We sell construction kits to schools and hobby shops, and teachers keep asking for one that moves and has a use afterwards. We want a wooden coin-eating robot kit: a small money box with a face and arms that feeds itself.

1. Volume: 20,000 kits a year.
2. A coin laid in the robot's hands starts it. It lifts the coin to its mouth, the mouth opens, the coin drops into the body, and the robot returns to rest by itself, all within 3 seconds.
3. Coins: 18 to 25 mm across, up to 9 g. At least nine in ten must go in.
4. Power: two AA cells (IEC R6, up to 14.5 × 50.5 mm), 3 V. It draws nothing at rest and can be switched off by hand.
5. The customer, aged ten or over, builds it with one small cross-head screwdriver and no glue to apply. Wiring may be soldered with an adult.
6. Size at rest and switched on: within 160 mm long, 120 mm wide and 135 mm high, loose wires included. With the mouth open: no higher than 170 mm.
7. Mass with cells: under 220 g.
8. Children press coins down. The hands must survive a 20 N push at their middle while the other hand holds the body.
9. Coins come out again without tools.
10. Use: indoors, dry, on a table.

We cut, rout and print sheet goods, mould plastics and pack kits ourselves. Our regular suppliers cover turned, cast, stamped and wire parts, springs, rubber, foam, fasteners, electronics, motors and switches.

---

**What a coin asks of the machine**

The heaviest coin weighs 9 g, or 0.09 N, so lifting it is easy. Sensing it, tipping it steeply enough to slide, and stopping in the right place are harder. The largest load is the child's 20 N finger, more than two hundred times the coin's weight.

I start with sensing. A lever under the coin fails: an ordinary microswitch wants about 0.5 N at its lever, and the coin gives 0.09 N at best. But every coin conducts. I lay two 20 mm metal plates side by side on a tray, 2 mm apart, and let the coin close the circuit. A guide with a 31 mm round cut-out, open to the rear, locates it. Pushed forward and fully to one side, a coin still crosses the gap if it is wider than 15.5 + 1 = 16.5 mm, so 18 mm works.

The coin leaves halfway through the stroke, so something else must keep the motor running. A microswitch in parallel with the plates does this. At rest the drive holds it open. Once the coin has moved the drive off its lever, the switch closes and carries the motor round. No board is needed, and nothing flows at rest.

**Lifting arms with a motor that turns one way**

Arms fixed straight to a gearmotor's shaft would need reversing contacts. A crank and rod would not, but it would tie the arms to the gearbox, and a child who lifts them by hand would drive the gears backward. I choose a hooked cam that presses down a tail behind the left arm's pivot, then lets it go. Parked, it leaves the arms free.

The cam reaches 17.5 mm and its shaft stands 28.8 mm from the arm pivot. The tail's corner reaches 18.9 mm, so the two overlap by about 7.5 mm. This lifts the arms 49°, from 5.5° below level to about 43° above. The tray's upper rear edge then stands about 15 mm above the sill of the mouth and 7 mm ahead of it.

The same movement opens the mouth. On each side a link runs from a pin 21.0 mm from the arm pivot to a rod through the head, 21.3 mm from the head's hinge. With these nearly equal radii the head tips back about 46°. Head and arms fall back by their own weight, so I need no springs. Two stacked wooden discs stop the arms at 52°, just past the cam's lift.

The coin's moment is 0.09 N × 51.5 mm = 4.6 N mm. With the arms and head I count about 16 N mm at the pivot. Raising that through 49° (0.86 rad) takes 14 mJ. The cam spreads it over 77° (1.34 rad), which is 10 N mm on average, or about 12 with friction. I estimate a peak of 21. A standard 48:1 yellow gearmotor stalls at 40 N mm on 3 V and is rated at 10. The lift exceeds the rating, but lasts only a fifth of the turn; over a whole turn I estimate 5.5 rms. Unloaded, it makes a turn in 0.6 s.

**A 70 mm motor in a 55 mm body**

The gearmotor is 70 mm long. The body is 55 mm wide and 58 mm deep inside, so the motor cannot lie down. I stand it upright against an inner rear wall and let its can hang through the floor between 21 mm legs. The can ends almost 8 mm above the foot. A moulded bracket straps the gearbox to the wall, and a moulded coupling carries the cam outside the left wall.

An arm held fast stalls the motor at about 0.5 A. That puts 3 × 0.5 = 1.5 W into a small can that fingers can reach. A 0.2 A resettable fuse would not stop it: it adds about 2 Ω to the motor's 6 Ω, and the 3 / 8 = 0.38 A that still flows is below the 0.4 A at which such a fuse is sure to trip. So I watch the heat instead. A bimetal cut-out, 20 × 7 × 3.5 mm, sticks to the can just under the floor, in series with the motor. It opens at 45 °C, give or take 5, and the lift's short peak passes.

**Plates that a ten-year-old can join**

All the woodwork is 2.5 mm three-ply basswood, laser-cut. Thickness matters for mass: bought parts take about 49 g and cells 46 g, leaving 125 g. In 4 mm sheet the wood would weigh 1.6 times as much and use most of that.

The laser also makes the joints. Slots are 2.7 mm wide for the 2.5 mm sheet. Tabs are 0.08 mm longer than their slots, and 0.3 mm relief cuts turn their edges into springs, so plates hold while the child reaches for a screw. A router bit could not cut those reliefs. Screws of 2.3 mm bite into 1.6 mm slits in the plate edges.

The small fittings suit moulding: eight HDPE collars per kit make 160,000 a year. Their 1.91 mm bores grip 2 mm steel. PP cranks sit on flats at the ends of the rocker shaft, which keeps both arms in line. The shaft runs directly in 2.3 mm holes in the plywood, with 3.5 mm of wood above, because a hand that forces the arms against their stop levers the shaft upward. The head rod is cut from C45 wire; the rocker shaft and the link pins go through a cold header. The contact plates are stamped from 0.46 mm steel and nickel-plated, since only the coin's weight closes the contact.

Gearmotor, microswitch, thermal cut-out, cell holder with knife switch, eyes, ring terminals and 27 screws are bought.

**Following the finger**

A 20 N push on the tray tries to turn the arms down. The links hold them by pulling the head shut. Their line passes 16.3 mm from the pivot, so together they carry 20 × 51.3 / 16.3 = 63 N, or 31 N each.

- Tray, bent between the arms: 20 × 65 / 4 = 325 N mm on a section 30.8 × 2.5 mm, or 10 MPa.
- Links, bent at their elbow: 31 × 8.4 / 60 + 31 / 30 = 5.4 MPa.
- Head rod, from the head's side to the link: 31 × 7.8 = 242 N mm on 2 mm wire, or about 310 MPa. Drawn C45 yields at about 500 MPa or more, so it takes this.
- Head's hinge pegs: about 27 N each through the sheet's thickness, 1.45 mm from the root, or 11 MPa.

The pegs and tray are the wood to watch, because three-ply is much weaker across its face grain. Basswood bears about 60 MPa along it, but three equal plies only about a ninth of that across, or 7 MPa, which is too little. So the tray and the head's rear plate must be cut with their face grain from side to side; the drawings don't fix that yet.

**Wires and order of building**

Red goes from the holder through the thermal cut-out to the motor, and black returns through the microswitch. Two white leads run outside the body, through the arms above the tray's tabs, to ring terminals clamped under the coin guide. They hang in loops so the arms can swing.

The head is built first, because its pegs must be caught between the body's sides. Motor, bracket and rear wall form a second group. Then come the right side, that wall, the front, the head held 15° open so that its tongue clears the front, and the left side. Floor, thermal cut-out and foot follow, then back, holder, switch and cam, then the rod, shaft, arms, tray and links, and last the contact plates, guide, stop discs and cells. Leads are soldered once the floor is over the motor. Cells lift out from behind; a failed motor means unsoldering its leads, peeling off the cut-out and taking off the cam, holder, foot and floor.

**Checking against the brief**

- Volume, 20,000 a year: met by the processes chosen; no piece needs hand fitting in the shop.
- Cycle within 3 s: met on paper, since even at half speed a turn takes 1.2 s.
- Coins of 18 to 25 mm: met for size; the guide takes 28 mm and the mouth's notch is 28.4 mm wide.
- Nine in ten go in: to be tested. Small coins on a rough tray, or with tired cells, are the likely misses.
- Two AA cells, no idle drain, hand switch: met once the coin has gone.
- Screwdriver and no glue: met; pads, eyes and cut-out are self-adhesive, and the wiring is soldered.
- Size: met at 141 × 105 × 119 mm, including the left lead's loop, and 152 mm high with the head at its stop.
- Mass: met at a budgeted 167 g with cells. Denser plywood could bring it nearer 180 g; the first kits will be weighed.
- 20 N push: to be tested, with the face grain of the tray and the head's rear plate from side to side. The coin lies about 21 mm ahead of the front pads, so an unheld robot tips at a few newtons.
- Emptying: to be tested. Lifting the arms opens the head 49°, but coins must pour out past the tray.
- Indoor use: met; bare plywood and plated steel suit a dry room.

My tightest trade-off is the stopping point. The cam releases the tail at 351° of its turn and the switch opens at about 355°. That margin relies on play in the gearbox shaft; with none, the cam must coast past the tail. A heavy rotor on fresh cells could coast past the switch and make an empty turn. This stays open: before release I must measure the coast on fresh and tired cells. It may reach 54° beyond the switch's opening; if it overruns that, or leaves the tail caught, the cam's rim or the switch's place must change. A jam has its price too: the cut-out closes again once the can has cooled, so a jammed arm goes on draining the cells until someone opens the knife switch. How warm the can gets meanwhile is to be tested, with an arm held fast on fresh cells.

design.py (build123d, millimetres) builds the pieces and their assembly, and ends with product, the parts list, where each made piece names the folder of its shop programs. Its other words: bodies: what moves as one, the first standing still; joins: how the copies of a body hold; joints: a tree, each at 0 in the pose drawn; holds_by: the pair that keeps a setting, or hand, or load; flexible: thin and springy; rattles: tumbles in a closed room; stops: copies that meet at the end of a range; loops: pins that close a linkage; followers: pushed along until they touch; cables: drawn only; order: each copy with the way it comes from, and how far; show: about six seconds of the product at work; yearly: how many are made in a year; spec: the ratings, loads, sizes and flows of such a product; turn: leaves its place by turning; drives: what moves each axis; tools: tool points with their payload. Part 1 of 2:

FILE: design.py
"""Coin-eating robot: a plywood kit. A coin on the tray starts the motor, a cam throws up the arms, and two links tip the head open."""
import math

from build123d import *

# +x is the robot's left and -y its front. Side plates are sketched in (y, z), cross plates in (x, z).

# Sheet and its joints
T = 2.5  # three-ply basswood
SLOT_W = T + 0.2
TAB_L = 9
TAB_GRIP = 0.08  # a tab is so much longer than its slot
TAB_LEAD = 0.3  # lead-in on a tab's corners
RELIEF_W = 0.3  # the cuts that let a tab spring
RELIEF_IN = 2.2  # from the tab's edge
RELIEF_DEEP = 2  # past the shoulder
RELIEF_TURN = 2.6
SLIT_W, SLIT_L = 1.6, 4  # takes a screw in a plate's edge
PILOT_D, CLEAR_D = 1.8, 2.4
SHAFT_D, RUN_D, GRIP_D = 2, 2.3, 1.91  # steel shafts and pins, their holes in wood, and in push-on plastic
LEAD_IN = 0.3
SEAM = 0.2

# Heights
PAD_D, PAD_T = 10, 2
LEG_H, BODY_H, HEAD_H = 21, 47, 40
FOOT_TOP = PAD_T + T
FLOOR_Z = FOOT_TOP + LEG_H
BODY_Z = FLOOR_Z + T
NECK_Z = BODY_Z + BODY_H
ROOF_Z = NECK_Z + HEAD_H

# The two boxes
OUT_X, END_Y = 30, 34
IN_X = OUT_X - T
SIDE_X = OUT_X - T / 2
INSIDE_Y = 29
WALL_Y = INSIDE_Y + T / 2
LID_W, LID_L, LID_R = 65, 68.5, 1.5  # roof and floor
BEVEL_Y, BEVEL_Z = 2.4, 5  # the sides' front corners

# Axes, as (y, z)
HINGE = (WALL_Y, NECK_Z + 2)
PIVOT = (-10, 56.5)
ROD = (13, 89.5)
MOTOR_W = 22.5
CAM_AXIS = (INSIDE_Y - MOTOR_W / 2, 64.3)

# Head
EAR_R, EAR_HOLE_D, EAR_GAP, PEG_H = 5, 4.5, 0.5, 3.3
FACE_SCREW_Z, FACE_TAB_PITCH, FACE_TAB_L = 95, 18.5, 8.5
REAR_SCREW_Z, REAR_TAB_PITCH, REAR_TAB_L = 98, 15, 8
FACE_TABS_Z = (FACE_SCREW_Z - FACE_TAB_PITCH / 2, FACE_SCREW_Z + FACE_TAB_PITCH / 2)
REAR_TABS_Z = (REAR_SCREW_Z - REAR_TAB_PITCH / 2, REAR_SCREW_Z + REAR_TAB_PITCH / 2)
ROOF_TAB_X, ROOF_TAB_Y, ROOF_TAB_L = 14.3, 19.3, 10
MOUTH_W, MOUTH_H, MOUTH_R = 28, 5, 2
NOSE_Z, NOSE_W, NOSE_UP, NOSE_DOWN = 79.5, 8, 5.5, 2.8
EYE_X, EYE_Z, EYE_D, EYE_H, EYE_RIM, EYE_BACK_T, EYE_SKIN = 13.3, 99, 18, 4.5, 0.9, 0.5, 0.2
PUPIL_D, PUPIL_T, PUPIL_DROP = 10, 0.4, 2.8

# Body
FRONT_SCREW_Z, FRONT_TAB_PITCH, FRONT_FOOT_X = 51, 25, 16.3
FRONT_TABS_Z = (FRONT_SCREW_Z - FRONT_TAB_PITCH / 2, FRONT_SCREW_Z + FRONT_TAB_PITCH / 2)
WALL_TAB_Z, WALL_TAB_L, WALL_SCREW_Z, WALL_FOOT_X, WALL_TOP = 59.3, 12, 48.3, -11, NECK_Z - 0.5
WALL_NOTCH = (4, 5)  # marks the wall's lower left corner
BACK_TAB_Z, BACK_TAB_L, BACK_Z = 38.5, 8.5, 32
BACK_H = 32
ROCKER_BRIDGE = 3.5
WEB_Y, WEB_Z, WEB_W, WEB_H = -6, 58, 2, 13.3  # the L-shaped slot behind the rocker slot
WEB_FOOT_L, WEB_FOOT_H = 3, 1
WIRE_SLOT = (21.5, 33.6, 6.5, 3.3)
CAM_HOLE_D = 12.4
LEG_Y, LEG_W, LEG_TAB_Y, LEG_SCREW_Y, FLOOR_SCREW_Y = 9, 24, 13.2, 5.2, -10.5
MOTOR_OPENING = (21.5, 21, 6)

# Foot
TOE, TOE_R = (26, -29.3), 21.2
HEEL, HEEL_R = (19.5, 19), 18
WAIST_R, CROTCH_R = 85, 5
HEEL_NOTCH_W, HEEL_NOTCH_Y = 3.4, 15
FOOT_SLOT_Y, FOOT_SLOT_W, FOOT_SLOT_R = (-20, 7.5), (9, 6), 2.8
PAD_PLACES = ((29, -35), (24, 27))

# Arms, sketched about the pivot with the tip toward -x
ARM_DROOP, ARM_SWING = 5.5, 52
HEAD_SWING, LINK_SWING = 49.3, 46.7  # with the arms at their stop
ARM_X = 32.5  # inner face
ARM_L, ARM_H = 59.5, 13.5
LOBE, LOBE_R = (-19, 9), 6
FORK_W, FORK_R, FORK_END = 6.1, 7.5, 5
TAIL_L, TAIL_UNDER, TAIL_UNDER_R = 18.2, -3.1, 4.7
TAIL_TOP, TAIL_TOP_R = 7.2, 2.5
TAIL_HUMP = ((-11.5, ARM_H / 2), (-5.5, 9.2), (5.6, 9.2), (9, 5.4))
TAIL_THROAT = ((8.4, TAIL_UNDER), (3.2, 2.2))
TAIL_JAW, TAIL_JAW_R = 2, 1.5
WIRE_NOTCH_D, WIRE_NOTCH_Z = 2, 2.9
STOP, STOP_D = (-5.3, 40), 10

# Tray, about the pivot
TRAY_Y, TRAY_W, TRAY_WING, TRAY_REAR, TRAY_FRONT, TRAY_BOW = -55, 43, 13, -40.5, -71.3, 2.3
PLATE, PLATE_T, PLATE_R, PLATE_PITCH, PLATE_HOLES, PLATE_GAP, PLATE_Y = 20, 0.46, 2, 5, 4, 2, -51
PLATE_HOLE_D = 2.35
PLATE_X = (PLATE + PLATE_GAP) / 2
GUIDE_SCREW = (PLATE_X + 1.5 * PLATE_PITCH, PLATE_Y - 1.5 * PLATE_PITCH)
GUIDE_R, GUIDE_Y, GUIDE_FRONT = 15.5, -51.5, -72.3
RING_D, RING_T, RING_TAIL, RING_BARREL_D, RING_BARREL_L, RING_TURN = 4.4, 0.4, 4, 1.8, 3, 10

# Linkage
LINK_W, LINK_KNEE = 12, 8.4
LINK_X = ARM_X + T + 0.3
COLLAR_D, COLLAR_L, COLLAR_GAP = 5, 2.5, 1
COLLAR_X = LINK_X + T + COLLAR_GAP
ROD_L = 90
PIN_L, PIN_HEAD_D, PIN_HEAD_H = 12, 4, 1
CRANK_D, CRANK_T, CRANK_HUB_L, CRANK_NECK, CRANK_HOLES, CRANK_EDGE_R = 6, 5, 4.7, 4.6, (-10, -15), 0.7
CRANK_BORE_D = 1.95  # a light grip, since its flat carries the torque
SLEEVE_D, SLEEVE_L = 6, 2.5
ROCKER_L = 2 * (ARM_X + T + CRANK_T)
ROCKER_FLAT = 0.5  # from the axis, on each end: the flats set the cranks in line, and their shoulders stop them

# Cam, sketched with its finger straight down
CAM_X, CAM_PARK = 32, 16
CAM_HUB_D, CAM_FINGER_W, CAM_INNER_R, CAM_INSTEP_ANGLE, CAM_SCREWS = 14, 6, 12.7, 47, 6.6
CAM_R = 17.5
CAM_HEEL_R, CAM_TOE_ANGLE = 5.5, 41

# Gear motor, TT standard: shaft 5.4 with flats 3.7 apart, nub 4 across and 11 from the shaft
MOTOR_X, MOTOR_T = 2, 18.8
MOTOR_TOP, MOTOR_BOX, MOTOR_NECK, MOTOR_CAN, MOTOR_CAP, MOTOR_END = 11.3, -26.3, -36, -46, -50.5, -52
MOTOR_SHAFT_D, MOTOR_FLATS, MOTOR_SHAFT_L = 5.4, 3.7, 9
NUB_D, NUB_H, NUB_AT = 4, 2, -11
NECK_T, CAN_D, CAN_T = 17, 20.2, 15.1
MOTOR_SCREW, MOTOR_SCREW_D = (-23.2, 5.8), 3.4
MOTOR_TAG_AT, MOTOR_TAG_Y, MOTOR_TAG_L = -48, 5.5, 2.5
COUPLING_D, COUPLING_HEAD_T, COUPLING_HEAD_W, COUPLING_CORE_D, COUPLING_PILOT_L = 8.2, 6.2, 4.8, 2.8, 5.2
COUPLING_SOCKET, COUPLING_SEAT, COUPLING_PLAY = 8, 7, 0.1  # the socket's walls are clear of the shaft
COUPLING_RIB_R, COUPLING_GRIP = 0.5, 0.1  # two ribs along the seat grip it, so that a thumb pushes the cam home
COUPLING_L = CAM_X - (MOTOR_X + MOTOR_T / 2 + MOTOR_SHAFT_L - COUPLING_SOCKET)
BRACKET_H, BRACKET_T, BRACKET_PITCH, BRACKET_HOLE_D = 17, 2.6, 5.2, 2
BRACKET_FOOT, BRACKET_FOOT_T, BRACKET_SCREW_X, BRACKET_SCREW_Z = 16.6, 4.6, 14.2, 5.2
BRACKET_FILLET = 0.8
BRACKET_DRAW = 0.3  # its feet stand so far off the wall, so that its screws clamp the gearbox
BRACKET_IN = MOTOR_W - BRACKET_DRAW
BRACKET_END_DRAFT = 3  # the mould's halves shut on each other along its open ends
BRACKET_BASE = BRACKET_H + (BRACKET_IN + BRACKET_T) * math.tan(math.radians(BRACKET_END_DRAFT))
BRACKET_Z = CAM_AXIS[1] + NUB_AT - BRACKET_SCREW_Z + 0.4
BRACKET_NUB = (CAM_AXIS[1] + NUB_AT - BRACKET_Z, BRACKET_IN - MOTOR_W / 2)
BRACKET_SCREWS = [(MOTOR_X + s * BRACKET_SCREW_X, BRACKET_Z + s * BRACKET_SCREW_Z) for s in (1, -1)]
DRAFT = 1

# Thermal switch, stuck to the front of the motor's can, just under the floor
THERMAL_L, THERMAL_W, THERMAL_T = 20, 7, 3.5
THERMAL_PAD, THERMAL_GAP = (6, 5, 1), 0.5  # its soft pad, and what is left of that where the can presses most
THERMAL_Y, THERMAL_Z = CAM_AXIS[0] - CAN_D / 2 - THERMAL_GAP, FLOOR_Z - 0.3 - THERMAL_W / 2

# Subminiature microswitch: case 19.8 x 10.2 x 6.4, holes 9.5 apart
SWITCH, SWITCH_TILT = (18.1, 38.55), 6
SWITCH_L, SWITCH_H, SWITCH_T, SWITCH_BELOW, SWITCH_PITCH, SWITCH_HOLE_D = 19.8, 10.2, 6.4, 2.9, 9.5, 2.35
SWITCH_COVER_T, SWITCH_EAR, SWITCH_NOTCH = 1.2, (2.8, 1.2), (1.2, 1.6)
LEVER_HINGE, LEVER_L, LEVER_W, LEVER_T = (-8.6, 7.6), 16.5, 3.6, 0.3
LEVER_FREE, LEVER_STOP = 12.5, 2  # its slope to the case, free and pressed home; the contact opens at 5
BUTTON_X, BUTTON_D = -2.9, 2
TERMINALS_X, TERMINAL_L = (-8, 0.8, 8), 4.5

# Holder for two AA cells (IEC R6, 14.5 x 50.5 at most); its knife switch is at +x
HOLDER_AT, HOLDER_L, HOLDER_W, HOLDER_H, HOLDER_WALL, HOLDER_FLOOR = (-1.5, 50), 58, 32, 15.5, 1.8, 1.5
HOLDER_SIDE_H, HOLDER_CLIP_H, HOLDER_CLIP_X, HOLDER_CLIP_L, HOLDER_SCREW_X = 8.7, 11.4, 13.5, 13, 8
CELL_D, CELL_L, CELL_Y, CELL_Z = 14.3, 50.3, 7.6, 8.7
RIVET_D, RIVET_HEAD_D, RIVET_SEAT_D, RIVET_SEAT, TAG_T = 3, 5, 7.6, 0.6, 0.5
HOLDER_IN = HOLDER_L / 2 - HOLDER_WALL
CELL_TIP = HOLDER_IN - 2 * TAG_T
BLADE_L, BLADE_W, BLADE_LEAN = 28.5, 6, 26

# Screws, self-tapping with blunt ends
SCREW_D = 2.3
WIDE_L, LONG_L, PAN_L = 6, 7, 10  # into wood, into plastic or through the tray's stack, and through thick fittings
WIDE_HEAD_D, WIDE_HEAD_H = 5, 1.3
PAN_HEAD_D, PAN_HEAD_H = 3.8, 1.4

BASE = (Align.CENTER, Align.CENTER, Align.MIN)
UPRIGHT = (Align.CENTER, Align.MIN)
SIDES = (1, -1)  # left, right


def turned(point, degrees, about=(0, 0)):
    """A point of a sketch, turned about the origin and then shifted."""
    c, s = math.cos(math.radians(degrees)), math.sin(math.radians(degrees))
    return about[0] + point[0] * c - point[1] * s, about[1] + point[0] * s + point[1] * c


PIN = turned(LOBE, ARM_DROOP, PIVOT)
LINK_L = math.dist(PIN, ROD)
LINK_SLOPE = math.degrees(math.atan2(ROD[1] - PIN[1], ROD[0] - PIN[0]))
LEVER_AXIS = turned(LEVER_HINGE, SWITCH_TILT, SWITCH)
HEEL_ANGLE = math.degrees(math.asin((CAM_HEEL_R - CAM_FINGER_W / 2) / (CAM_R - CAM_HEEL_R)))  # from the finger to the centre of the heel's round
HEEL_PARKED = turned((0, CAM_HEEL_R - CAM_R), CAM_PARK - HEEL_ANGLE, CAM_AXIS)
LEVER_PARKED = math.degrees(math.atan2(HEEL_PARKED[1] - LEVER_AXIS[1], HEEL_PARKED[0] - LEVER_AXIS[0])
                            - math.asin((CAM_HEEL_R + LEVER_T / 2) / math.dist(HEEL_PARKED, LEVER_AXIS))) - SWITCH_TILT  # the heel holds it down
HOLDER_SCREWS = [(HOLDER_AT[0] + s * HOLDER_SCREW_X, HOLDER_AT[1]) for s in SIDES]
SWITCH_SCREWS = [turned((s * SWITCH_PITCH / 2, 0), SWITCH_TILT, SWITCH) for s in SIDES]


def up(x, y):
    return Location((x, y), 0)


def down(x, y):
    return Location((x, y), 180)


def outward(x, y):
    return Location((x, y), -90 if x > 0 else 90)


def tab(length):
    """A tab that stands on the origin and points to +y."""
    with BuildSketch() as sketch:
        Rectangle(length + TAB_GRIP, T, align=UPRIGHT)
        chamfer(sketch.vertices().group_by(Axis.Y)[-1], TAB_LEAD)
    return sketch.sketch


def reliefs(length, hooked=True):
    """The two cuts that make the edges of that tab springy fingers."""
    x = length / 2 - RELIEF_IN
    with BuildSketch() as sketch:
        with Locations((x, -RELIEF_DEEP)):
            Rectangle(RELIEF_W, RELIEF_DEEP + T, align=UPRIGHT)
        if hooked:
            with Locations((x - RELIEF_W / 2, -RELIEF_DEEP)):
                Rectangle(RELIEF_TURN, RELIEF_W, align=(Align.MIN, Align.CENTER))
        mirror(about=Plane.YZ)
    return sketch.sketch


def with_tabs(blank, tabs, slits=(), hooked=True):
    """The blank with its sprung tabs, each as (place, length), and the slits for screws in its edges."""
    with BuildSketch() as sketch:
        add(blank)
        for place, length in tabs:
            finger, cuts = tab(length), reliefs(length, hooked)
            with Locations(place):
                add(finger)
                add(cuts, mode=Mode.SUBTRACT)
        for place in slits:
            with Locations(place):
                Rectangle(SLIT_W, SLIT_L, align=(Align.CENTER, Align.MAX), mode=Mode.SUBTRACT)
    return sketch.sketch


def mouth_line(drop):
    """All that lies above the mouth's seam, which is moved down by drop."""
    x, z = MOUTH_W / 2 + drop, NECK_Z - drop
    with BuildSketch() as sketch:
        Polygon((-IN_X, ROOF_Z), (-IN_X, z), (-x, z), (-x, z - MOUTH_H), (x, z - MOUTH_H), (x, z), (IN_X, z), (IN_X, ROOF_Z), align=None)
        fillet([v for v in sketch.vertices() if abs(v.X) < IN_X - 1], MOUTH_R)
    return sketch.sketch


# ---------------------------------------------------------------- head

def make_head_side():
    cut_r = EAR_R + EAR_GAP
    with BuildSketch() as blank:
        Polygon((BEVEL_Y - END_Y, NECK_Z), (END_Y, NECK_Z), (END_Y, ROOF_Z), (BEVEL_Y - END_Y, ROOF_Z),
                (-END_Y, ROOF_Z - BEVEL_Z), (-END_Y, NECK_Z + BEVEL_Z), align=None)
        with Locations((HINGE[0] + cut_r, HINGE[1] - cut_r)):
            RectangleRounded(4 * cut_r, 4 * cut_r, cut_r, mode=Mode.SUBTRACT)  # clears the body's ear
        with Locations(*[(-WALL_Y, z) for z in FACE_TABS_Z]):
            Rectangle(SLOT_W, FACE_TAB_L, mode=Mode.SUBTRACT)
        with Locations(*[(WALL_Y, z) for z in REAR_TABS_Z]):
            Rectangle(SLOT_W, REAR_TAB_L, mode=Mode.SUBTRACT)
        with Locations((-WALL_Y, FACE_SCREW_Z), (WALL_Y, REAR_SCREW_Z)):
            Circle(CLEAR_D / 2, mode=Mode.SUBTRACT)
        with Locations(ROD):
            Circle(RUN_D / 2, mode=Mode.SUBTRACT)
    outline = with_tabs(blank.sketch, [(up(s * ROOF_TAB_Y, ROOF_Z), ROOF_TAB_L) for s in SIDES], [up(0, ROOF_Z)])
    with BuildPart() as side:
        extrude(outline, T)
    return side.part


def make_face_plate():
    tabs = [(outward(s * IN_X, z), FACE_TAB_L) for s in SIDES for z in FACE_TABS_Z] + [(up(s * ROOF_TAB_X, ROOF_Z), TAB_L) for s in SIDES]
    outline = with_tabs(mouth_line(0), tabs, [outward(s * IN_X, FACE_SCREW_Z) for s in SIDES])
    with BuildPart() as face:
        extrude(outline, T)
        with Locations((0, NOSE_Z, T)):
            Hole(PILOT_D / 2)
    return face.part


def make_head_rear():
    bottom, ear_top = HINGE[1] - PEG_H / 2, HINGE[1] + EAR_R + EAR_GAP
    with BuildSketch() as blank:
        with Locations((0, ear_top)):
            Rectangle(2 * IN_X, ROOF_Z - ear_top, align=UPRIGHT)
        with Locations((0, bottom)):
            Rectangle(2 * (IN_X - SEAM), ear_top - bottom, align=UPRIGHT)  # runs free between the ears
            Rectangle(2 * OUT_X, PEG_H, align=UPRIGHT)  # the hinge's two pegs
        chamfer([v for v in blank.vertices() if abs(v.X) > SIDE_X], TAB_LEAD)
    tabs = [(outward(s * IN_X, z), REAR_TAB_L) for s in SIDES for z in REAR_TABS_Z] + [(up(s * ROOF_TAB_X, ROOF_Z), TAB_L) for s in SIDES]
    outline = with_tabs(blank.sketch, tabs, [outward(s * IN_X, REAR_SCREW_Z) for s in SIDES])
    with BuildPart() as rear:
        extrude(outline, T)
    return rear.part


def make_roof():
    with BuildPart() as roof:
        with BuildSketch():
            RectangleRounded(LID_W, LID_L, LID_R)
            with GridLocations(2 * SIDE_X, 2 * ROOF_TAB_Y, 2, 2):
                Rectangle(SLOT_W, ROOF_TAB_L, mode=Mode.SUBTRACT)
            with GridLocations(2 * ROOF_TAB_X, 2 * WALL_Y, 2, 2):
                Rectangle(TAB_L, SLOT_W, mode=Mode.SUBTRACT)
            with GridLocations(2 * SIDE_X, 0, 2, 1):
                Circle(CLEAR_D / 2, mode=Mode.SUBTRACT)
        extrude(amount=T)
    return roof.part


def make_nose():
    left, right, tip = (-NOSE_W / 2, -NOSE_DOWN), (NOSE_W / 2, -NOSE_DOWN), (0, NOSE_UP)
    with BuildPart() as nose:
        with BuildSketch() as sketch:
            with BuildLine():
                SagittaArc(left, tip, 0.9)
                SagittaArc(tip, right, 0.9)
                SagittaArc(right, left, 0.5)
            make_face()
            fillet(sketch.vertices(), 0.7)
            Circle(CLEAR_D / 2, mode=Mode.SUBTRACT)
        extrude(amount=T)
    return nose.part


def make_eye_back():
    with BuildPart() as back:
        Cylinder(EYE_D / 2, EYE_BACK_T, align=BASE)
    return back.part


def make_eye_dome():
    r, h = EYE_D / 2 - EYE_RIM, EYE_H - EYE_BACK_T
    with BuildPart() as dome:
        with BuildSketch(Plane.XZ):
            Ellipse(r, h)
            Rectangle(EYE_D, 2 * EYE_SKIN)
            Ellipse(r - EYE_SKIN, h - EYE_SKIN, mode=Mode.SUBTRACT)
            Rectangle(EYE_D, EYE_D, align=(Align.MIN, Align.MIN), mode=Mode.INTERSECT)
        revolve(axis=Axis.Z)
    return dome.part


def make_pupil():
    with BuildPart() as pupil:
        Cylinder(PUPIL_D / 2, PUPIL_T, align=BASE)
    return pupil.part


# ---------------------------------------------------------------- body

def body_side():
    """What both sides share: ear, rocker bearing, leg, and the slots and sprung notch for the cross plates."""
    seat, finger, notch_y = RUN_D / 2, BACK_TAB_L / 2 + RELIEF_IN, END_Y - T
    with BuildSketch() as blank:
        Polygon((BEVEL_Y - END_Y, BODY_Z), (END_Y, BODY_Z), (END_Y, NECK_Z), (BEVEL_Y - END_Y, NECK_Z),
                (-END_Y, NECK_Z - BEVEL_Z), (-END_Y, BODY_Z + BEVEL_Z), align=None)
        with Locations((LEG_Y, FOOT_TOP)):
            Rectangle(LEG_W, BODY_Z - FOOT_TOP, align=UPRIGHT)
        with Locations(HINGE):
            Circle(EAR_R)
            Rectangle(EAR_R, EAR_R, align=(Align.MAX, Align.MAX))
            Circle(EAR_HOLE_D / 2, mode=Mode.SUBTRACT)
        with Locations(PIVOT):
            Circle(seat, mode=Mode.SUBTRACT)
            with Locations((0, seat + ROCKER_BRIDGE)):
                RectangleRounded(RUN_D, BODY_H, 1, align=UPRIGHT, mode=Mode.SUBTRACT)
        with Locations((WEB_Y + WEB_W / 2, WEB_Z)):
            RectangleRounded(WEB_W, WEB_H, 0.4, align=(Align.MAX, Align.MIN), mode=Mode.SUBTRACT)
            RectangleRounded(WEB_FOOT_L, WEB_FOOT_H, 0.4, align=(Align.MAX, Align.MIN), mode=Mode.SUBTRACT)
        with Locations(WIRE_SLOT[:2]):
            RectangleRounded(*WIRE_SLOT[2:], 1, mode=Mode.SUBTRACT)
        with Locations(*[(-WALL_Y, z) for z in FRONT_TABS_Z]):
            Rectangle(SLOT_W, TAB_L, mode=Mode.SUBTRACT)
        with Locations((-WALL_Y, FRONT_SCREW_Z)):
            Circle(CLEAR_D / 2, mode=Mode.SUBTRACT)
        with Locations((WALL_Y, WALL_TAB_Z)):
            Rectangle(SLOT_W, WALL_TAB_L, mode=Mode.SUBTRACT)
        with Locations((notch_y, BACK_TAB_Z)):
            Rectangle(T, BACK_TAB_L, align=(Align.MIN, Align.CENTER), mode=Mode.SUBTRACT)
        for s in SIDES:  # the notch's two springy fingers
            with Locations((notch_y - RELIEF_IN, BACK_TAB_Z + s * finger)):
                Rectangle(T + RELIEF_IN, RELIEF_W, align=(Align.MIN, Align.CENTER), mode=Mode.SUBTRACT)
                with Locations((0, s * (RELIEF_W - RELIEF_TURN) / 2)):
                    Rectangle(RELIEF_W, RELIEF_TURN, mode=Mode.SUBTRACT)
    return with_tabs(blank.sketch, [(down(LEG_TAB_Y, FOOT_TOP), TAB_L)], [down(LEG_SCREW_Y, FOOT_TOP), down(FLOOR_SCREW_Y, BODY_Z)])


def make_left_side():
    outline = body_side()
    with BuildPart() as side:
        extrude(outline, T)
        with Locations(CAM_AXIS):
            Hole(CAM_HOLE_D / 2)
        with Locations(STOP, *SWITCH_SCREWS):
            Hole(PILOT_D / 2)
    return side.part


def make_right_side():
    outline = body_side()
    with BuildPart() as side:
        extrude(outline, T)
        with Locations((WALL_Y, WALL_SCREW_Z)):
            Hole(CLEAR_D / 2)
    return side.part


def make_body_front():
    mouth = mouth_line(SEAM)
    with BuildSketch() as blank:
        with Locations((0, BODY_Z)):
            Rectangle(2 * IN_X, BODY_H, align=UPRIGHT)
        add(mouth, mode=Mode.SUBTRACT)
    tabs = [(outward(s * IN_X, z), TAB_L) for s in SIDES for z in FRONT_TABS_Z] + [(down(s * FRONT_FOOT_X, BODY_Z), TAB_L) for s in SIDES]
    outline = with_tabs(blank.sketch, tabs, [outward(s * IN_X, FRONT_SCREW_Z) for s in SIDES])
    with BuildPart() as front:
        extrude(outline, T)
    return front.part


def make_motor_wall():
    with BuildSketch() as blank:
        with Locations((0, BODY_Z)):
            Rectangle(2 * IN_X, WALL_TOP - BODY_Z, align=UPRIGHT)
        with Locations((IN_X, BODY_Z)):
            Rectangle(*WALL_NOTCH, align=(Align.MAX, Align.MIN), mode=Mode.SUBTRACT)
        with Locations(*BRACKET_SCREWS):
            Circle(CLEAR_D / 2, mode=Mode.SUBTRACT)
        with Locations(*HOLDER_SCREWS):
            Circle(PILOT_D / 2, mode=Mode.SUBTRACT)
    tabs = [(outward(s * IN_X, WALL_TAB_Z), WALL_TAB_L) for s in SIDES] + [(down(WALL_FOOT_X, BODY_Z), WALL_TAB_L)]
    outline = with_tabs(blank.sketch, tabs, [outward(-IN_X, WALL_SCREW_Z)])
    with BuildPart() as wall:
        extrude(outline, T)
    return wall.part


def make_back():
    lug = tab(BACK_TAB_L)
    with BuildPart() as back:
        with BuildSketch():
            with Locations((0, BACK_Z)):
                Rectangle(2 * IN_X - SEAM, BACK_H, align=UPRIGHT)
            with Locations(*[outward(s * (IN_X - SEAM / 2), BACK_TAB_Z) for s in SIDES]):
                add(lug)
            with Locations(*BRACKET_SCREWS):
                Circle(WIDE_HEAD_D / 2 + 0.5, mode=Mode.SUBTRACT)  # room for the bracket's screw heads
            with Locations(*HOLDER_SCREWS):
                Circle(PILOT_D / 2, mode=Mode.SUBTRACT)
        extrude(amount=T)
    return back.part


def make_floor():
    with BuildPart() as floor:
        with BuildSketch():
            RectangleRounded(LID_W, LID_L, LID_R)
            with Locations(*[(s * SIDE_X, LEG_Y) for s in SIDES]):
                Rectangle(SLOT_W, LEG_W + SEAM, mode=Mode.SUBTRACT)
            with Locations(*[(s * FRONT_FOOT_X, -WALL_Y) for s in SIDES]):
                Rectangle(TAB_L, SLOT_W, mode=Mode.SUBTRACT)
            with Locations((WALL_FOOT_X, WALL_Y)):
                Rectangle(WALL_TAB_L, SLOT_W, mode=Mode.SUBTRACT)
            with Locations(*[(s * SIDE_X, FLOOR_SCREW_Y) for s in SIDES]):
                Circle(CLEAR_D / 2, mode=Mode.SUBTRACT)
            with Locations((MOTOR_X, CAM_AXIS[0])):
                RectangleRounded(*MOTOR_OPENING, mode=Mode.SUBTRACT)
        extrude(amount=T)
    return floor.part


def make_foot():
    # the waist and the crotch are arcs that touch the lobes on either side of them
    span, a, b = math.dist(TOE, HEEL), TOE_R + WAIST_R, HEEL_R + WAIST_R
    toward_heel = math.degrees(math.atan2(HEEL[1] - TOE[1], HEEL[0] - TOE[0]))
    waist = turned((a, 0), toward_heel - math.degrees(math.acos((a * a + span * span - b * b) / (2 * a * span))), TOE)
    on_toe, on_heel = [Vector(waist) + (Vector(c) - Vector(waist)).normalized() * WAIST_R for c in (TOE, HEEL)]
    notch_x = HEEL_NOTCH_W / 2
    heel_end = (notch_x, HEEL[1] + math.sqrt(HEEL_R ** 2 - (HEEL[0] - notch_x) ** 2))
    crotch = Vector(0, TOE[1] - math.sqrt((TOE_R + CROTCH_R) ** 2 - TOE[0] ** 2))
    toe_start = crotch + (Vector(TOE) - crotch).normalized() * CROTCH_R
    (y0, y1), (w0, w1) = FOOT_SLOT_Y, FOOT_SLOT_W
    with BuildPart() as foot:
        with BuildSketch():
            with BuildLine():
                RadiusArc(crotch + Vector(0, CROTCH_R), toe_start, CROTCH_R)
                ThreePointArc(toe_start, (TOE[0], TOE[1] - TOE_R), on_toe)
                RadiusArc(on_toe, on_heel, WAIST_R)
                ThreePointArc(on_heel, (HEEL[0], HEEL[1] + HEEL_R), heel_end)
                Polyline(heel_end, (notch_x, HEEL_NOTCH_Y), (0, HEEL_NOTCH_Y))
                mirror(about=Plane.YZ)
            make_face()
            with Locations(*[(s * SIDE_X, LEG_TAB_Y) for s in SIDES]):
                Rectangle(SLOT_W, TAB_L, mode=Mode.SUBTRACT)
            with Locations(*[(s * SIDE_X, LEG_SCREW_Y) for s in SIDES]):
                Circle(CLEAR_D / 2, mode=Mode.SUBTRACT)
        extrude(amount=T)
        with BuildSketch() as slot:
            Polygon((-w0 / 2, y0), (w0 / 2, y0), (w1 / 2, y1), (-w1 / 2, y1), align=None)
            fillet(slot.vertices(), FOOT_SLOT_R)
        extrude(amount=T, mode=Mode.SUBTRACT)
    return foot.part


def make_pad():
    with BuildPart() as pad:
        Cylinder(PAD_D / 2, PAD_T, align=BASE)
    return pad.part


def make_stop_disc():
    with BuildPart() as disc:
        Cylinder(STOP_D / 2, T, align=BASE)
        Hole(CLEAR_D / 2)
    return disc.part


# ---------------------------------------------------------------- arms, tray and links

def forearm():
    """What both arms share, from the tip to the pivot."""
    with BuildSketch() as sketch:
        Rectangle(ARM_L, ARM_H, align=(Align.MAX, Align.CENTER))
        with Locations((-ARM_L, 0)):
            Circle(ARM_H / 2)
        with Locations(LOBE):
            Circle(LOBE_R)
            Rectangle(2 * LOBE_R, LOBE_R, align=(Align.CENTER, Align.MAX))
            Circle(RUN_D / 2, mode=Mode.SUBTRACT)
        with Locations((TRAY_Y, 0)):
            Rectangle(TAB_L, SLOT_W, mode=Mode.SUBTRACT)
            with Locations((0, WIRE_NOTCH_Z / 2)):
                SlotCenterToCenter(WIRE_NOTCH_Z, WIRE_NOTCH_D, rotation=90, mode=Mode.SUBTRACT)  # the lead lies over the tray's tab
        with Locations((CRANK_HOLES[0], 0)):
            Circle(PILOT_D / 2, mode=Mode.SUBTRACT)
    return sketch.sketch


def make_right_arm():
    front = forearm()
    with BuildPart() as arm:
        with BuildSketch() as sketch:
            Circle(FORK_R)
            Rectangle(2 * FORK_END, 2 * FORK_R, mode=Mode.INTERSECT)
            add(front)
            SlotCenterPoint((FORK_R, 0), (0, 0), FORK_W, mode=Mode.SUBTRACT)  # sits on the crank's hub
            fillet(sketch.vertices().group_by(Axis.X)[-1], 0.6)
        extrude(amount=T)
    return arm.part


def make_left_arm():
    front = forearm()
    crest, tip, under, jaw = (TAIL_L - TAIL_TOP_R, TAIL_TOP), (TAIL_L, TAIL_TOP - TAIL_TOP_R), (TAIL_L, TAIL_UNDER), (TAIL_JAW, -ARM_H / 2)
    with BuildPart() as arm:
        with BuildSketch() as sketch:
            with BuildLine():
                Polyline(tip, under, *TAIL_THROAT, (0, 0), (TAIL_JAW, -FORK_W / 2), jaw, (0, -ARM_H / 2),
                         (0, 0.5 - FORK_W / 2), (-FORK_W / 2, 0), *TAIL_HUMP)
                TangentArc(crest, TAIL_HUMP[-1], tangent=(-1, 0))
                RadiusArc(crest, tip, TAIL_TOP_R)  # the cam bears here
            make_face()
            fillet(sketch.vertices().group_by(Axis.Y)[-1], 3)
            for corner, radius in ((under, TAIL_UNDER_R), (jaw, TAIL_JAW_R)):
                fillet(sketch.vertices().sort_by_distance((*corner, 0))[0], radius)
            add(front)
            Circle(FORK_W / 2, mode=Mode.SUBTRACT)  # sits on the crank's hub
            Polygon((0, 0), (0, -FORK_W / 2), (2 * TAIL_JAW, -FORK_W / 2), TAIL_THROAT[1], (0, FORK_W / 2), align=None, mode=Mode.SUBTRACT)
        extrude(amount=T)
    return arm.part


def tray_bow(front, rear):
    """The tray's middle, from its bowed front edge back to rear."""
    x, y = TRAY_W / 2, front + TRAY_BOW
    with BuildSketch() as sketch:
        with BuildLine():
            Polyline((-x, y), (-x, rear), (x, rear), (x, y))
            ThreePointArc((x, y), (0, front), (-x, y))
        make_face()
        fillet(sketch.vertices(), 1)
    return sketch.sketch


def make_tray():
    middle = tray_bow(TRAY_FRONT, TRAY_REAR)
    with BuildSketch() as blank:
        add(middle)
        with Locations((0, TRAY_Y)):
            Rectangle(2 * ARM_X, TRAY_WING)
        with Locations(*[(s * GUIDE_SCREW[0], GUIDE_SCREW[1]) for s in SIDES]):
            Circle(PILOT_D / 2, mode=Mode.SUBTRACT)
    outline = with_tabs(blank.sketch, [(outward(s * ARM_X, TRAY_Y), TAB_L) for s in SIDES], hooked=False)
    with BuildPart() as tray:
        extrude(outline, T)
    return tray.part


def make_coin_guide():
    blank = tray_bow(GUIDE_FRONT, TRAY_Y)
    with BuildPart() as guide:
        with BuildSketch():
            add(blank)
            with Locations((0, GUIDE_Y)):
                Circle(GUIDE_R, mode=Mode.SUBTRACT)  # takes coins to 28 across
            with Locations(*[(s * GUIDE_SCREW[0], GUIDE_SCREW[1]) for s in SIDES]):
                Circle(CLEAR_D / 2, mode=Mode.SUBTRACT)
        extrude(amount=T)
    return guide.part


def make_contact_plate():
    with BuildPart() as plate:
        with BuildSketch():
            RectangleRounded(PLATE, PLATE, PLATE_R)
            with GridLocations(PLATE_PITCH, PLATE_PITCH, PLATE_HOLES, PLATE_HOLES):
                Circle(PLATE_HOLE_D / 2, mode=Mode.SUBTRACT)
        extrude(amount=PLATE_T)
    return plate.part


def make_ring_terminal():
    with BuildPart() as ring:
        with BuildSketch():
            Circle(RING_D / 2)
            Rectangle(RING_TAIL + 1, 1.2, align=(Align.MIN, Align.CENTER))
            Circle(CLEAR_D / 2, mode=Mode.SUBTRACT)
        extrude(amount=RING_T)
        with BuildSketch(Plane.YZ.offset(RING_TAIL)):
            with Locations((0, RING_BARREL_D / 2 - 0.2)):
                Circle(RING_BARREL_D / 2)
                Circle(RING_BARREL_D / 2 - 0.25, mode=Mode.SUBTRACT)
        extrude(amount=RING_BARREL_L)
    return ring.part


def make_link():
    with BuildPart() as link:
        with BuildSketch():
            with BuildLine():
                Polyline((0, 0), (LINK_L / 2, LINK_KNEE), (LINK_L, 0))
                offset(amount=LINK_W / 2)
            make_face()
            with Locations((0, 0), (LINK_L, 0)):
                Circle(RUN_D / 2, mode=Mode.SUBTRACT)
        extrude(amount=T)
    return link.part


def wire_shaft(length):
    with BuildPart() as shaft:
        Cylinder(SHAFT_D / 2, length)
        chamfer(shaft.edges().filter_by(GeomType.CIRCLE), LEAD_IN)
    return shaft.part


def make_head_rod():
    return wire_shaft(ROD_L)


def make_rocker_shaft():
    wire = wire_shaft(ROCKER_L)
    with BuildPart() as shaft:
        add(wire)
        with Locations(*[(ROCKER_FLAT, 0, s * (ROCKER_L - CRANK_T) / 2) for s in SIDES]):
            Box(SHAFT_D, SHAFT_D, CRANK_T, align=(Align.MIN, Align.CENTER, Align.CENTER), mode=Mode.SUBTRACT)
    return shaft.part


def make_link_pin():
    with BuildPart() as pin:
        Cylinder(SHAFT_D / 2, PIN_L, align=BASE)
        chamfer(pin.edges().sort_by(Axis.Z)[-1], LEAD_IN)
        Cylinder(PIN_HEAD_D / 2, PIN_HEAD_H, align=(Align.CENTER, Align.CENTER, Align.MAX))
        fillet(pin.edges().sort_by(Axis.Z)[0], PIN_HEAD_H / 2)
    return pin.part


def make_collar():
    with BuildPart() as collar:
        Cylinder(COLLAR_D / 2, COLLAR_L, align=BASE)
        Hole(GRIP_D / 2)
        chamfer(collar.edges().filter_by(GeomType.CIRCLE).sort_by(SortBy.RADIUS)[:2], LEAD_IN)
    return collar.part


def make_sleeve():
    with BuildPart() as sleeve:
        Cylinder(SLEEVE_D / 2, SLEEVE_L, align=BASE)
        Hole(CLEAR_D / 2)
        fillet(sleeve.faces().sort_by(Axis.Z)[-1].outer_wire().edges(), LEAD_IN)
    return sleeve.part


def make_crank():
    """Its blade lies on z = 0 and points to -x; the hub reaches through the arm's fork to the body's side."""
    screw_x, tip_x = CRANK_HOLES
    flat = ROCKER_FLAT - (SHAFT_D - CRANK_BORE_D) / 2
    with BuildPart() as crank:
        with BuildSketch() as blade:
            Circle(CRANK_D / 2)
            Rectangle(-screw_x, CRANK_NECK, align=(Align.MAX, Align.CENTER))
            SlotCenterPoint(((screw_x + tip_x) / 2, 0), (tip_x, 0), CRANK_D)
            fillet([v for v in blade.vertices() if math.isclose(abs(v.Y), CRANK_NECK / 2)], CRANK_EDGE_R)
        extrude(amount=CRANK_T, taper=DRAFT)
        fillet(crank.faces().sort_by(Axis.Z)[-1].edges(), CRANK_EDGE_R)
        with BuildSketch():
            Circle(CRANK_D / 2)
        extrude(amount=-CRANK_HUB_L, taper=DRAFT)
        with BuildSketch():
            with Locations((screw_x / 2 - 0.2, 0)):
                SlotOverall(4, 1.6)  # cores out the neck
        extrude(amount=CRANK_T - 1.5, taper=2 * DRAFT, mode=Mode.SUBTRACT)
        with BuildSketch():
            with Locations(*[(x, 0) for x in CRANK_HOLES]):
                Circle(CLEAR_D / 2 + 0.08)
        extrude(amount=CRANK_T, taper=DRAFT, mode=Mode.SUBTRACT)
        with BuildSketch(Plane.XZ):  # the bore narrows to the seat that grips the shaft
            Polygon((0, -CRANK_HUB_L), (SHAFT_D / 2 + LEAD_IN, -CRANK_HUB_L), (SHAFT_D / 2 + 0.02, LEAD_IN - CRANK_HUB_L),
                    (CRANK_BORE_D / 2, 0), (CRANK_BORE_D / 2, CRANK_T), (0, CRANK_T), align=None)
        revolve(axis=Axis.Z, mode=Mode.SUBTRACT)
        with BuildSketch(Plane.XZ):  # the seat's flat, with its lead-in
            Polygon((flat + 0.2, 0), (SHAFT_D / 2, 0), (SHAFT_D / 2, CRANK_T), (flat, CRANK_T), (flat, 2 * LEAD_IN), align=None)
        extrude(amount=SHAFT_D / 2, both=True)
    return crank.part


# ---------------------------------------------------------------- drive

def make_cam():
    half = CAM_FINGER_W / 2
    heel, crook = (half, -math.sqrt(CAM_R ** 2 - half ** 2)), (-half, -math.sqrt(CAM_INNER_R ** 2 - half ** 2))
    toe, instep = turned((0, -CAM_R), -CAM_TOE_ANGLE), turned((0, -CAM_INNER_R), -CAM_INSTEP_ANGLE)
    with BuildPart() as cam:
        with BuildSketch() as sketch:
            with BuildLine():
                Polyline(crook, (-half, 0), (half, 0), heel)
                RadiusArc(heel, toe, CAM_R)  # holds the tail down, then the switch
                Line(toe, instep)
                RadiusArc(instep, crook, -CAM_INNER_R)
            make_face()
            for corner, radius in ((heel, CAM_HEEL_R), (crook, 0.6), (toe, 0.5), (instep, 0.4)):
                fillet(sketch.vertices().sort_by_distance((*corner, 0))[0], radius)
            Circle(CAM_HUB_D / 2)
            with GridLocations(CAM_SCREWS, 0, 2, 1):
                Circle(CLEAR_D / 2, mode=Mode.SUBTRACT)
        extrude(amount=T)
    return cam.part


def double_d(d, flats):
    with BuildSketch() as sketch:
        Circle(d / 2)
        Rectangle(flats, d, mode=Mode.INTERSECT)
    return sketch.sketch


def make_coupling():
    """The cam lies on z = 0, and the stem points to +z."""
    socket = double_d(MOTOR_SHAFT_D + COUPLING_PLAY, MOTOR_FLATS + COUPLING_PLAY)  # for the TT motor's shaft
    floor = COUPLING_L - COUPLING_SOCKET
    seat = floor + COUPLING_SEAT
    with BuildPart() as coupling:
        with BuildSketch():
            SlotCenterToCenter(CAM_SCREWS, COUPLING_HEAD_W)
        extrude(amount=COUPLING_HEAD_T, taper=DRAFT)
        with BuildSketch():
            Circle(COUPLING_D / 2)
        extrude(amount=COUPLING_L, taper=DRAFT)
        extrude(Plane.XY.offset(seat) * socket, -COUPLING_SEAT, mode=Mode.SUBTRACT)
        extrude(Plane.XY.offset(seat) * socket, COUPLING_L - seat, taper=-DRAFT, mode=Mode.SUBTRACT)  # leads the shaft to the seat that grips it
        chamfer(coupling.faces().sort_by(Axis.Z)[-1].inner_wires()[0].edges(), LEAD_IN)
        with Locations(*[(0, s * ((MOTOR_SHAFT_D - COUPLING_GRIP) / 2 + COUPLING_RIB_R), floor) for s in SIDES]):  # the ribs, in line with the cam's finger
            Cylinder(COUPLING_RIB_R, COUPLING_SEAT, align=BASE)
            with Locations((0, 0, COUPLING_SEAT)):
                Cone(COUPLING_RIB_R, COUPLING_RIB_R - LEAD_IN, 2 * LEAD_IN, align=BASE)  # their lead-in
        with BuildSketch():
            Circle(COUPLING_CORE_D / 2)  # cores out the stem
        extrude(amount=floor - 1.6, taper=DRAFT, mode=Mode.SUBTRACT)
        with BuildSketch():
            with GridLocations(CAM_SCREWS, 0, 2, 1):
                Circle(PILOT_D / 2 + 0.04)
        extrude(amount=COUPLING_PILOT_L, taper=DRAFT, mode=Mode.SUBTRACT)
    return coupling.part


def nub_groove():
    """Leads the gearbox's nub up the bracket's cheek, and ends 0.4 short of its height, so that it snaps into its hole"""
    with BuildPart() as groove:
        with BuildSketch():
            with Locations((0, BRACKET_NUB[0])):
                RectangleRounded(MOTOR_T / 2 + NUB_H - 0.2, NUB_D + 1.4, 1, align=(Align.MIN, Align.CENTER))
        extrude(amount=BRACKET_NUB[1], taper=DRAFT)
    return groove.part


def make_motor_bracket():
    """A perforated U that straps the gearbox to the wall. Its feet stand on z = 0; x is across the gearbox and y along it."""
    inner, outer, top = MOTOR_T / 2, MOTOR_T / 2 + BRACKET_T, BRACKET_IN + BRACKET_T
    groove = nub_groove()
    grid = [(j * BRACKET_PITCH / 2, BRACKET_NUB[1] + i * BRACKET_PITCH / 2) for j in range(-2, 3) for i in range(-1, 4) if (i + j) % 2 == 0]
    with BuildPart() as bracket:
        with BuildSketch(Plane.XZ) as section:
            Polygon((inner + 0.2, 0), (BRACKET_FOOT + 0.1, 0), (BRACKET_FOOT, BRACKET_FOOT_T), (outer + 0.2, BRACKET_FOOT_T),
                    (outer, top), (0, top), (0, BRACKET_IN), (inner, BRACKET_IN), align=None)
            for corner, radius in (((outer, top), BRACKET_T), ((inner, BRACKET_IN), BRACKET_FILLET), ((outer, BRACKET_FOOT_T), BRACKET_FILLET)):
                fillet(section.vertices().sort_by_distance((*corner, 0))[0], radius)
            mirror(about=Plane.YZ)
        extrude(amount=BRACKET_BASE / 2, both=True)
        with BuildSketch(Plane.YZ):
            Trapezoid(BRACKET_BASE, top, 90 - BRACKET_END_DRAFT, align=UPRIGHT)
            with Locations(*[p for p in grid if math.dist(p, BRACKET_NUB) > NUB_D]):
                Circle(BRACKET_HOLE_D / 2, mode=Mode.SUBTRACT)
        extrude(amount=2 * BRACKET_FOOT, both=True, mode=Mode.INTERSECT)
        with BuildSketch(Plane.YZ):
            with Locations(BRACKET_NUB):
                Circle(NUB_D / 2 + 0.05)
        extrude(amount=2 * outer, mode=Mode.SUBTRACT)
        add(groove, mode=Mode.SUBTRACT)
        with Locations(*[(s * BRACKET_SCREW_X, s * BRACKET_SCREW_Z) for s in SIDES]):
            Cylinder(PILOT_D / 2, BRACKET_FOOT_T, align=BASE, mode=Mode.SUBTRACT)
    return bracket.part


def make_motor_gearbox():
    """The shaft is the z axis, the middle of the gearbox lies on z = 0, and the can at -x."""
    with BuildPart() as box:
        with BuildSketch() as sketch:
            with Locations((MOTOR_BOX, 0)):
                Rectangle(MOTOR_TOP - MOTOR_BOX, MOTOR_W, align=(Align.MIN, Align.CENTER))
            fillet(sketch.vertices().group_by(Axis.X)[-1], 5)
            with Locations((-20.5, 8.75), (-20.5, -8.75)):
                Circle(1.5, mode=Mode.SUBTRACT)
            Circle(MOTOR_SHAFT_D / 2 + 0.1, mode=Mode.SUBTRACT)
        extrude(amount=MOTOR_T / 2, both=True)
        fillet([e for f in box.faces().filter_by(Axis.Z) for e in f.outer_wire().edges() if e.center().X > MOTOR_BOX + 1], 0.9)
        with BuildSketch():
            add(sketch.sketch)
            offset(make_face(sketch.face().outer_wire().edges(), mode=Mode.PRIVATE), -SEAM, mode=Mode.SUBTRACT)
        extrude(amount=SEAM / 2, both=True, mode=Mode.SUBTRACT)  # the seam between the shell's halves
        with BuildSketch(Plane.XY.offset(MOTOR_T / 2)):  # the heads of the shell's two screws
            with Locations(*[(MOTOR_SCREW[0], s * MOTOR_SCREW[1]) for s in SIDES]):
                Circle(MOTOR_SCREW_D / 2 + SEAM)
                Circle(MOTOR_SCREW_D / 2, mode=Mode.SUBTRACT)
                for angle in (45, -45):
                    Rectangle(2.2, 0.5, rotation=angle)
        extrude(amount=-0.8, mode=Mode.SUBTRACT)
        with BuildSketch():
            with Locations((MOTOR_TOP + 2.2, 0)):
                RectangleRounded(6, 5.4, 0.7)  # lug
                Circle(1.3, mode=Mode.SUBTRACT)
        extrude(amount=1.5, both=True)
        with BuildSketch(Plane.YZ.offset(MOTOR_BOX)):
            Circle(MOTOR_W / 2 - 0.1)  # neck round the can
            Rectangle(MOTOR_W, NECK_T, mode=Mode.INTERSECT)
        extrude(amount=MOTOR_NECK - MOTOR_BOX)
        with Locations((MOTOR_BOX - 5, 0, 0)):
            Box(2, 4, MOTOR_T)  # hooks for the strap
        with Locations((NUB_AT, 0, MOTOR_T / 2)):
            Cylinder(NUB_D / 2, NUB_H, align=BASE)
    return box.part


def can_section(start):
    with BuildSketch(Plane.YZ.offset(start)) as sketch:
        Circle(CAN_D / 2)
        Rectangle(CAN_D, CAN_T, mode=Mode.INTERSECT)
    return sketch.sketch


def make_motor_can():
    section = can_section(MOTOR_NECK)
    with BuildPart() as can:
        extrude(section, MOTOR_CAN - MOTOR_NECK)
    return can.part


def make_motor_cap():
    section = can_section(MOTOR_CAN)
    with BuildPart() as cap:
        extrude(section, MOTOR_CAP - MOTOR_CAN)
        fillet(cap.faces().sort_by(Axis.X)[0].edges(), 1.2)
        with BuildSketch(Plane.YZ.offset(MOTOR_CAP)):
            Circle(4.8)  # rear bearing
        extrude(amount=MOTOR_END - MOTOR_CAP)
    return cap.part


def make_motor_tags():
    with BuildPart() as tags:
        with BuildSketch(Plane.YZ.offset(MOTOR_TAG_AT)):
            with Locations(*[(s * MOTOR_TAG_Y, -(CAN_T + MOTOR_TAG_L) / 2) for s in SIDES]):
                Rectangle(2, MOTOR_TAG_L)
                Circle(0.5, mode=Mode.SUBTRACT)
        extrude(amount=0.3)
    return tags.part

def make_motor_strap():
    top, t = MOTOR_BOX - 2, 0.8
    with BuildPart() as strap:
        with BuildSketch(Plane.XZ) as sketch:
            with Locations((top, 0)):
                Rectangle(top - MOTOR_END + t, NECK_T + 2 * t, align=(Align.MAX, Align.CENTER))
                Rectangle(top - MOTOR_END, NECK_T, align=(Align.MAX, Align.CENTER), mode=Mode.SUBTRACT)
            fillet(sketch.vertices().group_by(Axis.X)[1], 2.5)
            fillet(sketch.vertices().group_by(Axis.X)[0], 2.5 + t)
        extrude(amount=3.5, both=True)
        with Locations((MOTOR_BOX - 5, 0, 0)):
            Box(2, 4.2, 2 * MOTOR_T, mode=Mode.SUBTRACT)
    return strap.part


def make_motor_shaft():
    flats = double_d(MOTOR_SHAFT_D, MOTOR_FLATS)
    with BuildPart() as shaft:
        Cylinder(MOTOR_SHAFT_D / 2, MOTOR_T)
        extrude(Plane.XY.offset(MOTOR_T / 2) * flats, MOTOR_SHAFT_L)
        with Locations((0, 0, MOTOR_T / 2 + MOTOR_SHAFT_L)):
            Hole(0.9, 7)
    return shaft.part


# ---------------------------------------------------------------- switch, holder and cells

def make_thermal_pad():
    """Pressed to the round of the motor's can. The thermal switch sits on z = 0."""
    with BuildPart() as pad:
        Box(*THERMAL_PAD, align=(Align.CENTER, Align.CENTER, Align.MAX))
        with Locations((0, 0, -THERMAL_GAP - CAN_D / 2)):
            Cylinder(CAN_D / 2, 2 * THERMAL_PAD[1], rotation=(90, 0, 0), mode=Mode.SUBTRACT)
    return pad.part


def make_thermal_switch():
    with BuildPart() as switch:
        Box(THERMAL_L, THERMAL_W, THERMAL_T, align=BASE)
        fillet(switch.edges().filter_by(Axis.X), 0.8)
    return switch.part


def make_switch_case():
    """It lies on z = 0, with the origin between its holes and the lever at +y."""
    top = SWITCH_H - SWITCH_BELOW
    with BuildPart() as case:
        with BuildSketch() as sketch:
            with Locations((0, -SWITCH_BELOW)):
                Rectangle(SWITCH_L, SWITCH_H, align=UPRIGHT)
            with Locations((-SWITCH_L / 2, top)):
                Rectangle(*SWITCH_EAR, align=(Align.MIN, Align.MIN))  # carries the lever
            chamfer([v for v in sketch.vertices() if abs(v.X) > SWITCH_L / 2 - 0.1], 0.4)
            with GridLocations(SWITCH_PITCH, 0, 2, 1):
                Circle(SWITCH_HOLE_D / 2, mode=Mode.SUBTRACT)
        extrude(amount=SWITCH_T)
        with Locations((0, top, SWITCH_T / 2)):
            Box(SWITCH_L, SWITCH_H, LEVER_W + 0.2, align=(Align.CENTER, Align.MIN, Align.CENTER), mode=Mode.SUBTRACT)
        with BuildSketch(Plane.XY.offset(SWITCH_T - SWITCH_COVER_T)):
            with Locations((0, top - SWITCH_H / 2)):
                Rectangle(SWITCH_L, SWITCH_H)
                Rectangle(SWITCH_L - 2 * SEAM, SWITCH_H - 2 * SEAM, mode=Mode.SUBTRACT)
        extrude(amount=-SEAM, mode=Mode.SUBTRACT)  # the cover's seam
        with Locations(*[(s * SWITCH_L / 2, top / 2, SWITCH_T - SWITCH_COVER_T) for s in SIDES]):
            Box(*SWITCH_NOTCH, SWITCH_COVER_T, align=BASE, mode=Mode.SUBTRACT)  # the cover's catches
        with Locations((BUTTON_X, top, SWITCH_T / 2)):
            Box(BUTTON_D + 0.9, 4, BUTTON_D + 0.2, mode=Mode.SUBTRACT)
        with Locations((*LEVER_HINGE, SWITCH_T / 2)):
            Cylinder(0.65, LEVER_W + 0.2, mode=Mode.SUBTRACT)
    return case.part


def make_switch_lever():
    with BuildPart() as lever:
        Cylinder(0.6, LEVER_W)
        Box(LEVER_L, LEVER_T, LEVER_W, align=(Align.MIN, Align.CENTER, Align.CENTER))
    return lever.part


def make_switch_button():
    with BuildPart() as button:
        with Locations((BUTTON_X - LEVER_HINGE[0], -LEVER_T / 2, 0)):
            Box(BUTTON_D, 1.8, BUTTON_D, align=(Align.CENTER, Align.MAX, Align.CENTER))
    return button.part


def make_switch_terminals():
    with BuildPart() as terminals:
        with Locations(*[(x, -SWITCH_BELOW, SWITCH_T / 2) for x in TERMINALS_X]):
            Box(0.5, TERMINAL_L, 3.2, align=(Align.CENTER, Align.MAX, Align.CENTER))
            with Locations((0, 1.6 - TERMINAL_L, 0)):
                Cylinder(0.8, 1, rotation=(0, 90, 0), mode=Mode.SUBTRACT)
    return terminals.part


def make_holder_tray():
    """Its underside lies on z = 0, and the cells along x."""
    bore, wall = CELL_D / 2 + 0.05, HOLDER_W / 2 - CELL_Y
    cells = [(s * CELL_Y, CELL_Z) for s in SIDES]
    with BuildPart() as tray:
        with BuildSketch(Plane.YZ) as end:
            Rectangle(HOLDER_W, HOLDER_H, align=UPRIGHT)
            fillet(end.vertices().group_by(Axis.Y)[-1], 4.5)
        extrude(amount=HOLDER_L / 2, both=True)
        fillet([e for f in tray.faces().filter_by(Axis.X) for e in f.edges() if e.center().Z > 1], 0.6)
        with Locations((0, 0, HOLDER_SIDE_H)):
            Box(2 * HOLDER_IN, HOLDER_W, HOLDER_H, align=BASE, mode=Mode.SUBTRACT)
        with BuildSketch(Plane.YZ.offset(HOLDER_CLIP_X), Plane.YZ.offset(-HOLDER_CLIP_X)):  # clips that hold the cells in
            with Locations(*cells):
                Circle(wall)
            Rectangle(HOLDER_W, HOLDER_CLIP_H, align=UPRIGHT, mode=Mode.INTERSECT)
        extrude(amount=HOLDER_CLIP_L / 2, both=True)
        with BuildSketch(Plane.YZ):
            with Locations(*cells):
                Circle(bore)
            with Locations((0, HOLDER_FLOOR)):
                Rectangle(2 * CELL_Y, HOLDER_H, align=UPRIGHT)
        extrude(amount=HOLDER_IN, both=True, mode=Mode.SUBTRACT)
        with GridLocations(2 * HOLDER_SCREW_X, 0, 2, 1):
            Cylinder(CLEAR_D / 2, HOLDER_FLOOR, align=BASE, mode=Mode.SUBTRACT)
        with Locations(*[Plane((s * HOLDER_L / 2, y, z), z_dir=(s, 0, 0)) for s in SIDES for y, z in cells]):
            CounterBoreHole(RIVET_D / 2, RIVET_SEAT_D / 2, RIVET_SEAT, HOLDER_WALL)
        with Locations((HOLDER_L / 2, 0, CELL_Z + 1)):
            Box(2 * HOLDER_WALL, 0.7, 8, mode=Mode.SUBTRACT)
        with Locations(*[(-HOLDER_L / 2, s * 1.7, HOLDER_FLOOR + 1.1) for s in SIDES]):
            Box(2 * HOLDER_WALL, 2.2, 2.2, mode=Mode.SUBTRACT)  # the leads leave here
    return tray.part


def make_holder_rivet():
    """An eyelet whose split end is spread on z = 0."""
    grip = HOLDER_WALL - RIVET_SEAT + TAG_T
    with BuildPart() as rivet:
        Cylinder(RIVET_D / 2, grip, align=(Align.CENTER, Align.CENTER, Align.MAX))
        with Locations((0, 0, -grip)):
            Cylinder(RIVET_HEAD_D / 2, TAG_T, align=(Align.CENTER, Align.CENTER, Align.MAX))
        with BuildSketch():
            Circle(RIVET_D / 2 + 0.2)
            with PolarLocations(2.3, 6):
                RectangleRounded(2.2, 1.5, 0.3)
        extrude(amount=0.4)
        Hole(0.9)
    return rivet.part


def make_holder_tag():
    """The lead's tag, under the head of a rivet."""
    with BuildPart() as tag:
        with BuildSketch():
            Circle(RIVET_HEAD_D / 2 + 0.5)
            Rectangle(6, 1.6, align=(Align.MIN, Align.CENTER))
            Circle(RIVET_D / 2, mode=Mode.SUBTRACT)
        extrude(amount=TAG_T)
    return tag.part


def make_holder_jaw():
    """The knife switch's fixed contact: the blade, which comes along +y, slides under its tongue and stops on its rim."""
    rim = 2 * CELL_Y * math.sin(math.radians(BLADE_LEAN)) - BLADE_W / 2
    with BuildPart() as jaw:
        Cylinder(rim, TAG_T, align=BASE)
        with Locations((0, -RIVET_HEAD_D / 2 - 0.1, TAG_T)):
            Box(3, 3.2, 0.3, align=(Align.CENTER, Align.MAX, Align.MIN))
        Hole(RIVET_D / 2)
    return jaw.part


def make_holder_spring():
    fitted = 2 * CELL_TIP - CELL_L + 0.3
    coil = Helix(pitch=(fitted - 0.6) / 3.5, height=fitted - 0.6, radius=2.4, center=(0, 0, 0.28), cone_angle=-math.degrees(math.atan(-0.4)))
    with BuildPart() as spring:
        with BuildSketch(Plane(coil @ 0, z_dir=coil % 0)):
            Circle(0.28)
        sweep(path=coil, is_frenet=True)
    return spring.part


def make_holder_blade():
    with BuildPart() as blade:
        with BuildSketch():
            SlotCenterPoint((BLADE_L / 2, 0), (0, 0), BLADE_W)
            Circle(RIVET_D / 2 + 0.03, mode=Mode.SUBTRACT)
        extrude(amount=TAG_T)
        with BuildSketch():
            SlotCenterPoint((BLADE_L / 2 + 1, 0), (6, 0), 2.4)  # stiffening bead
        extrude(amount=0.25, mode=Mode.SUBTRACT)
    return blade.part


def make_cell():
    with BuildPart() as cell:
        Cylinder(CELL_D / 2, CELL_L - 1.2, align=BASE)
        chamfer(cell.edges().filter_by(GeomType.CIRCLE), 0.4)
        Cylinder(2.55, CELL_L, align=BASE)
    return cell.part


# ---------------------------------------------------------------- screws

def tapping_screw(length, head_d, head_h, flange_d=None):
    """The head bears on z = 0, and the shank points to -z."""
    r, top = SCREW_D / 2, head_d / 2
    with BuildPart() as screw:
        with BuildSketch(Plane.XZ) as section:
            Polygon((0, -length), (r - LEAD_IN, -length), (r, LEAD_IN - length), (r, 0), (top, 0), (top, head_h), (0, head_h), align=None)
            fillet(section.vertices().sort_by_distance((top, head_h, 0))[0], 0.9)
        revolve(axis=Axis.Z)
        if flange_d:
            Cylinder(flange_d / 2, 0.5, align=BASE)
        with BuildSketch(Plane.XZ.offset(-0.25), Plane.YZ.offset(-0.25)):  # cross recess, PH1
            Polygon((-0.4, 0.3), (0.4, 0.3), (1.25, head_h), (-1.25, head_h), align=None)
        extrude(amount=0.5, mode=Mode.SUBTRACT)
    return screw.part


def make_wide_head_screw():
    return tapping_screw(WIDE_L, PAN_HEAD_D, WIDE_HEAD_H, WIDE_HEAD_D)


def make_long_screw():
    return tapping_screw(LONG_L, PAN_HEAD_D, WIDE_HEAD_H, WIDE_HEAD_D)


def make_pan_head_screw():
    return tapping_screw(PAN_L, PAN_HEAD_D, PAN_HEAD_H)


# ---------------------------------------------------------------- places

def side_at(x, point=(0, 0), angle=0):
    """A side plate's sketch, with its origin at point (y, z) and its thickness from x toward +x."""
    return Location((x, *point), (angle, 0, 0)) * Plane.YZ.location


def cross_at(y, point=(0, 0)):
    """A cross plate's sketch, with its origin at point (x, z) and its thickness from y toward the front."""
    return Location((point[0], y, point[1])) * Plane.XZ.location


def out_at(s, x, point):
    """On side s, x from the middle, with z pointing outward."""
    return Plane((s * x, *point), x_dir=(0, 1, 0), z_dir=(s, 0, 0)).location
